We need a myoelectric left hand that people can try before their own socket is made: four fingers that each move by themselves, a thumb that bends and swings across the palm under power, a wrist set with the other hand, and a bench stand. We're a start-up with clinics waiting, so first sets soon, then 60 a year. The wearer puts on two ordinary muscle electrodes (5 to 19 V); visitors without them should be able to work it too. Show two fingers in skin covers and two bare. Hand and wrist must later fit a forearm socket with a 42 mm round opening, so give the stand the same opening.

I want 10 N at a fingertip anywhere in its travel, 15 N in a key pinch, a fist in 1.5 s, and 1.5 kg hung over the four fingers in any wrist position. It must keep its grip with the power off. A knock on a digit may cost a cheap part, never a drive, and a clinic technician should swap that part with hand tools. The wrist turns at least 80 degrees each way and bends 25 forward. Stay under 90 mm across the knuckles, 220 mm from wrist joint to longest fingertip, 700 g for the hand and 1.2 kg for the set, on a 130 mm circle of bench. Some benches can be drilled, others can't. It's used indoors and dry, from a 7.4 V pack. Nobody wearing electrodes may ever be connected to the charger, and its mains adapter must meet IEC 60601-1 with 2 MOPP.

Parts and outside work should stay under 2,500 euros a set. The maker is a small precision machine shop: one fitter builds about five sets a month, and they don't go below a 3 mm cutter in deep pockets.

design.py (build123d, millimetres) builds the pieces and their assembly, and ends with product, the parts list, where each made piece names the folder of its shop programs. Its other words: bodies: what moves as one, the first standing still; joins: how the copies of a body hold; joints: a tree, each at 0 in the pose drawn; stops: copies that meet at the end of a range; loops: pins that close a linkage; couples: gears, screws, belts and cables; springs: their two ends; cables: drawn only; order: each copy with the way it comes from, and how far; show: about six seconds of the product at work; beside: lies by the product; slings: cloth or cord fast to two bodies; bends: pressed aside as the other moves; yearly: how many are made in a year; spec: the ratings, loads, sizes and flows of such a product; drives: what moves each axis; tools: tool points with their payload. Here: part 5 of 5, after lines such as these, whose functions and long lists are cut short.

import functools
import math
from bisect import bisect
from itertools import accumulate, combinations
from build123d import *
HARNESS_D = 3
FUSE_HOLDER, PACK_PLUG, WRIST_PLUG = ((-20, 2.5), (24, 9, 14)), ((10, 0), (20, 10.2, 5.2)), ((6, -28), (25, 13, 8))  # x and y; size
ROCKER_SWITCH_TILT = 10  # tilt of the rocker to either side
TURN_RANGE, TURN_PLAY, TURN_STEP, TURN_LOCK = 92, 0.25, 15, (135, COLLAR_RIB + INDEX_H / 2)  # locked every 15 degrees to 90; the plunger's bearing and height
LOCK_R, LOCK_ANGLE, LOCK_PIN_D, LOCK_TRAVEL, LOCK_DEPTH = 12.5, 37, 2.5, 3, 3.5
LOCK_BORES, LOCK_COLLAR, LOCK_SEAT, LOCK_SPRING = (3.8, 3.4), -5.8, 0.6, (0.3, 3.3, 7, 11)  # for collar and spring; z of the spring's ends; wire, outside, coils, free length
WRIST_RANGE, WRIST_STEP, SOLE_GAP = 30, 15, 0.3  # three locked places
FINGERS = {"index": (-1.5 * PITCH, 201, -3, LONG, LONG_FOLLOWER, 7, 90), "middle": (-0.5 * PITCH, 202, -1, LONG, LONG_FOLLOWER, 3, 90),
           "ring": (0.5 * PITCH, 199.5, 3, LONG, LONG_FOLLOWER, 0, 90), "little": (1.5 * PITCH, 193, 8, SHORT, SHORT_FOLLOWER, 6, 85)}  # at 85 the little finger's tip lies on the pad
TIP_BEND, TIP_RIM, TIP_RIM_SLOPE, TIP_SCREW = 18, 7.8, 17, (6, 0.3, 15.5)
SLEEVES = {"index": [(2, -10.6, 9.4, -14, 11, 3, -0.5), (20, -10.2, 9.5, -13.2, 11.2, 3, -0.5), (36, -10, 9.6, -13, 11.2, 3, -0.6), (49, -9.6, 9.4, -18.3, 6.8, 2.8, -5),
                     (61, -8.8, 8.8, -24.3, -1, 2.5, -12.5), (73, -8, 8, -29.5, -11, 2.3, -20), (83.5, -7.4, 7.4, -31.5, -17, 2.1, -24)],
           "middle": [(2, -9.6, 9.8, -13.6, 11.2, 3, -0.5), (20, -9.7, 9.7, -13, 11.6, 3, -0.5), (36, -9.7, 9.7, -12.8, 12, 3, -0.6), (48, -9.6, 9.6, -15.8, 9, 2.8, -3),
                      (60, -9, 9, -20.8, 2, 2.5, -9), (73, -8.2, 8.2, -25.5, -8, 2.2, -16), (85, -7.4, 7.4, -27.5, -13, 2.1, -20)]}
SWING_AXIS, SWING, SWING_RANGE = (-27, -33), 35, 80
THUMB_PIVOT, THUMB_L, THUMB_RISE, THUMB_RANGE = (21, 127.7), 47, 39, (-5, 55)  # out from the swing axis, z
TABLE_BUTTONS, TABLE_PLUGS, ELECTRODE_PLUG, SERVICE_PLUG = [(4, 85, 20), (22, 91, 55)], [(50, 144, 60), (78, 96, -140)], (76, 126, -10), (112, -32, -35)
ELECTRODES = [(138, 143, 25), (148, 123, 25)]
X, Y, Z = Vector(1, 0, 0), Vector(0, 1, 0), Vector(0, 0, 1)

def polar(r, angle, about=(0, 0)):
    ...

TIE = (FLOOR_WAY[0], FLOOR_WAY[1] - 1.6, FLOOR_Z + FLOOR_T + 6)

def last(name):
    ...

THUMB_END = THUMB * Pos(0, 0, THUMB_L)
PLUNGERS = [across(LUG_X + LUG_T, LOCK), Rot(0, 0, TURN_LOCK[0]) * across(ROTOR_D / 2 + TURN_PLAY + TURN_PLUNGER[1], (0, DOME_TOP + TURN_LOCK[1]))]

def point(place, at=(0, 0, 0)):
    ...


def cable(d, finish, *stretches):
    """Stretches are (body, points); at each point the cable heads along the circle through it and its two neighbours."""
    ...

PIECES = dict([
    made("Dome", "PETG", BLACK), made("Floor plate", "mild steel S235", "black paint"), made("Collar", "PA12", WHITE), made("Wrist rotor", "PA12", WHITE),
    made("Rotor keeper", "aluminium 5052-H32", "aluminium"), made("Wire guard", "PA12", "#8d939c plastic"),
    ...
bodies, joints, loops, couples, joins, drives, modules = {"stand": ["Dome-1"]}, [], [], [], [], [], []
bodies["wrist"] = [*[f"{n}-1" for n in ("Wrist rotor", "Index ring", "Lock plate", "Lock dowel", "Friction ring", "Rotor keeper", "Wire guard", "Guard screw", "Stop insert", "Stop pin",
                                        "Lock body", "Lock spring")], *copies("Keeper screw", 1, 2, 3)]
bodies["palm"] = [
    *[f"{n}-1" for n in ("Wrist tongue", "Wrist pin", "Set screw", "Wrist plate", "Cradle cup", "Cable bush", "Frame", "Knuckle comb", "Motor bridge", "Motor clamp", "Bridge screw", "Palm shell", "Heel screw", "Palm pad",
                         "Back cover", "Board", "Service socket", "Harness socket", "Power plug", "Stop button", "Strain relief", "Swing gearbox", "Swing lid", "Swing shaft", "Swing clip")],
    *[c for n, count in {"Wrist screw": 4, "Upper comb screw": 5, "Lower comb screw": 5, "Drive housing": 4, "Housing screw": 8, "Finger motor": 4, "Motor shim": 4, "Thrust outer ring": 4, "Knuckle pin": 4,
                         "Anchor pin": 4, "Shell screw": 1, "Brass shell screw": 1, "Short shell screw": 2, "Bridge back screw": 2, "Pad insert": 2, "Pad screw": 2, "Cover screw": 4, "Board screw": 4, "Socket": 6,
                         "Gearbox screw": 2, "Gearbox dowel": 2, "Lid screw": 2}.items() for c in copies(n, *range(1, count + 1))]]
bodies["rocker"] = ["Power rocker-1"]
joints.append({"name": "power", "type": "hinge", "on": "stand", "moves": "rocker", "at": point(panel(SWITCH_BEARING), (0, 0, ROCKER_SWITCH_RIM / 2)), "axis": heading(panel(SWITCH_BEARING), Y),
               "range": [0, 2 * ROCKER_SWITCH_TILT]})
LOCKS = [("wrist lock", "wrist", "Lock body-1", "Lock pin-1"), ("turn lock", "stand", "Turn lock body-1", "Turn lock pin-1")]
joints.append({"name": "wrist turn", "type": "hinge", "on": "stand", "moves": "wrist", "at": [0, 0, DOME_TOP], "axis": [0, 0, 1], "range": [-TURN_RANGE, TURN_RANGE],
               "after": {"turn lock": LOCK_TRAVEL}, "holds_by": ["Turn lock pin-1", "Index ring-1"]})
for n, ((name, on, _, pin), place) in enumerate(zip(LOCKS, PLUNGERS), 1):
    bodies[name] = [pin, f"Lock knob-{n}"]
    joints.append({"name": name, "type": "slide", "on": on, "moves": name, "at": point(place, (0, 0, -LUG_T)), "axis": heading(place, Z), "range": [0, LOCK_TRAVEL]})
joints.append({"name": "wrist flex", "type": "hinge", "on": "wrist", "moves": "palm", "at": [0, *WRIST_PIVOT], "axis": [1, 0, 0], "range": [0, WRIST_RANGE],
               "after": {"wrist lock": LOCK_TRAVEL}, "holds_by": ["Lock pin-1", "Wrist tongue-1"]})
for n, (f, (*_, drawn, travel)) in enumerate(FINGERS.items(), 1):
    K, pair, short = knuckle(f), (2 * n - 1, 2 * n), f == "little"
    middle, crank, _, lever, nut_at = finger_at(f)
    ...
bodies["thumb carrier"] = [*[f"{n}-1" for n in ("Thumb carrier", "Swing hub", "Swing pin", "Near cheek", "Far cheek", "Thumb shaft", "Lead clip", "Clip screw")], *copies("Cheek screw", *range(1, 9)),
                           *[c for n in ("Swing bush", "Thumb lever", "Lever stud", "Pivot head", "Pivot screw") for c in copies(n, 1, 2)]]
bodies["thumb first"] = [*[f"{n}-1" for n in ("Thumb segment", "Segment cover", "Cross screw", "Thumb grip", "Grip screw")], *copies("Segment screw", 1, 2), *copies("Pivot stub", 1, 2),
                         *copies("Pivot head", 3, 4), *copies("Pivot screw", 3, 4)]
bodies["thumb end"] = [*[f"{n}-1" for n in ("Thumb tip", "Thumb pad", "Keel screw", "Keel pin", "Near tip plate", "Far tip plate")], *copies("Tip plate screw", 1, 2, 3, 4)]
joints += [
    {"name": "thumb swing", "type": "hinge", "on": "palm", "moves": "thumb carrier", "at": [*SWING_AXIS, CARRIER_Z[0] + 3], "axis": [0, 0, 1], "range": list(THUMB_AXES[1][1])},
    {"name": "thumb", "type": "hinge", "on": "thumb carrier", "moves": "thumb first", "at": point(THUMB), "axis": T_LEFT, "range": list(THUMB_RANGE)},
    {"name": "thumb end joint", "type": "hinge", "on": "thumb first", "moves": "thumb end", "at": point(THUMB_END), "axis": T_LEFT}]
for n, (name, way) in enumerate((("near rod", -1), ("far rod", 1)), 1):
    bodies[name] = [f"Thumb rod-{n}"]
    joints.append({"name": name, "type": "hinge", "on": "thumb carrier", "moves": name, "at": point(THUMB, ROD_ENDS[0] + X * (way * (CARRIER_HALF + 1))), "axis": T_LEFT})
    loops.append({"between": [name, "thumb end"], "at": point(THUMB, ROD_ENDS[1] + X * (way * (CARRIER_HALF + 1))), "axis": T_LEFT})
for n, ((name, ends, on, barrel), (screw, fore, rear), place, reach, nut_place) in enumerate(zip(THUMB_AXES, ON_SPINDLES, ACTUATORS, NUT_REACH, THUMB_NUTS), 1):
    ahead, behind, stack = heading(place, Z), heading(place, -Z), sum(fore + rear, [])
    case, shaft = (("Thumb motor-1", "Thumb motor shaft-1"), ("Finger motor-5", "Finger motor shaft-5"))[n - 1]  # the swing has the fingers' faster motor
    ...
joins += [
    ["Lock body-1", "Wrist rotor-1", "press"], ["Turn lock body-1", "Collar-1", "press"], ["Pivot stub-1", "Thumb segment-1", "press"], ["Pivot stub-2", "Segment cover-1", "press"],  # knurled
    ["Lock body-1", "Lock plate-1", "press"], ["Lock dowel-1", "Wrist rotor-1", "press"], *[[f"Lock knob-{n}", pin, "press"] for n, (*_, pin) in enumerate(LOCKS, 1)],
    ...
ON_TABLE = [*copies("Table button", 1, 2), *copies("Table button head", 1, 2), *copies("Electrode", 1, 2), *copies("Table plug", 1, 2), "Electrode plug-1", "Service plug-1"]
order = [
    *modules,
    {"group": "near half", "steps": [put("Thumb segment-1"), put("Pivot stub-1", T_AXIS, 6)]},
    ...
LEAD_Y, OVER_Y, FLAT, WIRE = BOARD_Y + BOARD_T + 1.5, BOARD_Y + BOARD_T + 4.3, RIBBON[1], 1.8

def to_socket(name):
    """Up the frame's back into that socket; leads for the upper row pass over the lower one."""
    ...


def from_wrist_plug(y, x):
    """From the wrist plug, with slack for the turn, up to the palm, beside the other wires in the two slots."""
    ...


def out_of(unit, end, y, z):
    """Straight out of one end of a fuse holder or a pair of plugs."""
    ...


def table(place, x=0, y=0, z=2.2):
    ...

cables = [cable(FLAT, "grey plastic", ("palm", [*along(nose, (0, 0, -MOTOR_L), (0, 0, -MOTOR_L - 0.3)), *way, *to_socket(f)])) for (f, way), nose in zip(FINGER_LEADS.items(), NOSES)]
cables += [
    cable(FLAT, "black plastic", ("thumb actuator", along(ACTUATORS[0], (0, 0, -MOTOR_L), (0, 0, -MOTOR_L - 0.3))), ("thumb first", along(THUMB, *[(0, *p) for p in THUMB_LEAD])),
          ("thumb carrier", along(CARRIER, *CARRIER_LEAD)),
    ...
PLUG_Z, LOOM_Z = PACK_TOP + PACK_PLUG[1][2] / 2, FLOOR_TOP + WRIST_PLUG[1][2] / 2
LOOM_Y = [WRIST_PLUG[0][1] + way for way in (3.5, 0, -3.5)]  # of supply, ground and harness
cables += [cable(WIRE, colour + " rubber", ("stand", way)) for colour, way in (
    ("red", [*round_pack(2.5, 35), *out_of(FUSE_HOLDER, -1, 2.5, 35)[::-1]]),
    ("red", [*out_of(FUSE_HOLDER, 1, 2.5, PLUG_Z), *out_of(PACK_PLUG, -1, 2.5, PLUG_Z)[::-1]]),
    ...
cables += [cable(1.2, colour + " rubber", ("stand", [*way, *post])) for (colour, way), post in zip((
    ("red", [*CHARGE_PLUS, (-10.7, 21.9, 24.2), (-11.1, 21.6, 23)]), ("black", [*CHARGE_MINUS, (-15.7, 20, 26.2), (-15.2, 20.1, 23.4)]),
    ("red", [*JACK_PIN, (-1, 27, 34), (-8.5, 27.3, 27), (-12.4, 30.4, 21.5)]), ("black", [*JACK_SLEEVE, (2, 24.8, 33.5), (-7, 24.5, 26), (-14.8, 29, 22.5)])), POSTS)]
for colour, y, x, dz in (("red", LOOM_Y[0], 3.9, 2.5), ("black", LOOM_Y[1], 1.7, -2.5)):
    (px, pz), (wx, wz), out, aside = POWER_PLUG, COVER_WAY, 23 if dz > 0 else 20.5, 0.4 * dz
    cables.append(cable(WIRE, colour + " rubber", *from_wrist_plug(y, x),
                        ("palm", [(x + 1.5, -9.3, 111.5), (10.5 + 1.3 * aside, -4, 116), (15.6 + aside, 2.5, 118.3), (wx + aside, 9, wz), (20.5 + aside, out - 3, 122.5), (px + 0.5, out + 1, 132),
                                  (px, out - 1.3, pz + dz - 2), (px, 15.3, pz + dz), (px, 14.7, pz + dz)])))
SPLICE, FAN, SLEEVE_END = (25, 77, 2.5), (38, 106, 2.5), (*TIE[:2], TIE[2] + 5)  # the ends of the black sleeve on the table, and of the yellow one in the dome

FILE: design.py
RISE = [(TIE[0], *polar(10, 270 - a, (TIE[1] + 10, 11.55))) for a in (0, 30, 60, 90)]  # from the table up through the floor
cables += [
    cable(HARNESS_D, "#c9a227 plastic", ("stand", [SPLICE, (19, 70.5, 2.3), (9.5, 67, 2), (0.5, 63, 2), (-4.9, 55.5, 1.6), (TIE[0], 48, 1.55), Vector(RISE[0]) + Y * 0.5, *RISE, Vector(RISE[-1]) + Z * 0.5, TIE, SLEEVE_END])),
    cable(WIRE, "#c9a227 plastic", ("stand", [SLEEVE_END, (*TIE[:2], SLEEVE_END[2] + 1), (-2.5, 30.5, 27), (9, 27.5, 28.5), (29, 21.5, 29), (40.5, 6, 25), (41, -12, 19), (33, -28.5, 13.5),
                                              *out_of(WRIST_PLUG, 1, LOOM_Y[2], LOOM_Z)[::-1]])),
    cable(WIRE, "#c9a227 plastic", *from_wrist_plug(LOOM_Y[2], -0.5), ("palm", [(1, -9.3, 111.5), (6.3, -3.5, 116), (7.8, 2, 117.5), (7, 6, 121.5), *to_socket("harness")])),
    cable(4.5, "black rubber", ("stand", [SPLICE, FAN]))]

for place, ways, colours in ((TABLE_PLUGS[0], [(39, 121, 3), (42, 132, 2.5)], ("red", "yellow", "black")),  # the two three-way plugs are spare, and lie open
                             (TABLE_PLUGS[1], [(47, 112, 6), (66, 117, 4), (85, 113, 1), (88.5, 106, 1.5)], ("red",)),
                             (ELECTRODE_PLUG, [(45, 114, 5.5), (58, 121, 5.5)], ("yellow", "red", "black", "yellow"))):
    for k, colour in enumerate(colours):
        aside = k - (len(colours) - 1) / 2
        cables.append(cable(1, colour + " plastic", ("stand", [Vector(FAN) + X * -aside, *[Vector(p) + Vector(-aside, aside, 0) for p in ways], table(place, -3, 2 * aside), table(place, 0, 2 * aside)])))
for place, way in zip(TABLE_BUTTONS, ([(0, 97.5, 0.6), (-6, 95, 0.6), (-6, 86, 0.6), (1, 76, 0.6), (16, 71.5, 1.5)], [(10, 95, 0.6), (11, 85, 0.6), (14, 74, 3), (21, 72, 4)])):
    cables.append(cable(1, "black plastic", ("stand", [table(place, 2.5, 6.5, 0.6), table(place, 2.5, 8, 0.6), *way, SPLICE])))
for place, y, way in zip(ELECTRODES, (2, -2), ([(96, 126, 5), (116, 132, 1)], [(92, 119, 5), (108, 112, 5), (127, 113, 1)])):
    cables.append(cable(1.5, "#dcdad2 plastic", ("stand", [table(ELECTRODE_PLUG, 6.9, y), table(ELECTRODE_PLUG, 8, y), *way, table(place, -3), table(place)])))

SHOWN = ("index", "middle", "ring", "little", "thumb", "thumb swing", "turn lock", "wrist turn", "wrist lock", "wrist flex")
GRIPS = [(1.2, -7, -3, 0, -6, 0, -45, LOCK_TRAVEL, 0, 0, 0),  # flat hand
         (1.1, 58, 62, 75, 68, 0, -45, LOCK_TRAVEL, 2 * TURN_STEP, 0, 0),  # hook
         (0.8, 58, 62, 75, 68, 30, -45, LOCK_TRAVEL, 2 * TURN_STEP, LOCK_TRAVEL, 0),  # key grip
         (1, -7, 62, 75, 68, 0, -20, LOCK_TRAVEL, 2 * TURN_STEP, LOCK_TRAVEL, WRIST_STEP),  # pointing
         (1.4, 0, 0, 0, 0, 0, 33, LOCK_TRAVEL, 0, LOCK_TRAVEL, 0),  # open, with the thumb opposed
         (0.9, 27, 31, 60, 56, 14, 33, 0, 0, 0, 0),  # tripod grip
         (0.9, 0, 0, 0, 0, 0, 0, 0, 0, 0, 0)]

product = {
    "name": "Myoelectric prosthetic hand on its stand", "yearly": 60, "pieces": PIECES, "bodies": bodies, "joins": joins, "joints": joints, "loops": loops, "couples": couples, "drives": drives,
    "stops": [{"joint": joint, "at": at, "between": pair} for joint, ends, pair in (
        ("wrist turn", (-TURN_RANGE, TURN_RANGE), ["Rotor keeper-1", "Collar-1"]), ("wrist flex", (0, WRIST_RANGE), ["Wrist tongue-1", "Stop pin-1"]),
        ("thumb", THUMB_RANGE, ["Thumb segment-1", "Thumb carrier-1"]), ("thumb swing", [SWING], ["Swing hub-1", "Swing gearbox-1"]), ("thumb swing", [SWING - SWING_RANGE], ["Swing hub-1", "Cradle-2"]),
        *[(f, [-FINGERS[f][5]], [bodies[f + " first"][0], f"Anchor pin-{n}"]) for n, f in enumerate(FINGERS, 1)],
        *[(name, [at], [part, case]) for n, (name, _, case, pin) in enumerate(LOCKS, 1) for at, part in ((0, f"Lock knob-{n}"), (LOCK_TRAVEL, pin))]) for at in ends],
    "springs": [{"copy": f"Lock spring-{n}", "from": [on, point(place, (0, 0, LOCK_SEAT))], "to": [name, point(place, (0, 0, LOCK_COLLAR))]} for n, ((name, on, *_), place) in enumerate(zip(LOCKS, PLUNGERS), 1)],
    "slings": [[f"{f.title()} sleeve-1", f + " first", f + " end"] for f in SLEEVES],  # silicone that stretches over the middle joint, and never stops it
    "bends": [[f"{f.title()} sleeve-1", "Knuckle comb-1"] for f in SLEEVES],
    "tools": [*[{"on": f"Fingertip-{n}", "at": point(last(f) * Rot(TIP_BEND, 0, 0), (0, -8, 26)), "payload_kg": 1.5 / len(FINGERS)} for n, f in enumerate(FINGERS, 1)],  # 1.5 kg in a hook grip
              {"on": "Thumb pad-1", "at": point(THUMB_END, (0, -11, 28)), "payload_kg": 0.5}],
    "beside": ON_TABLE, "cables": cables, "order": order,
    "show": [{"move": {"power": 2 * ROCKER_SWITCH_TILT}, "seconds": 0.2}, *[{"move": dict(zip(SHOWN, pose)), "seconds": seconds} for seconds, *pose in GRIPS]],
    "spec": {"grams": 970, "volts": 7.4},  # the mass is an estimate: 520 g of hand, the rest wrist, stand and battery
}
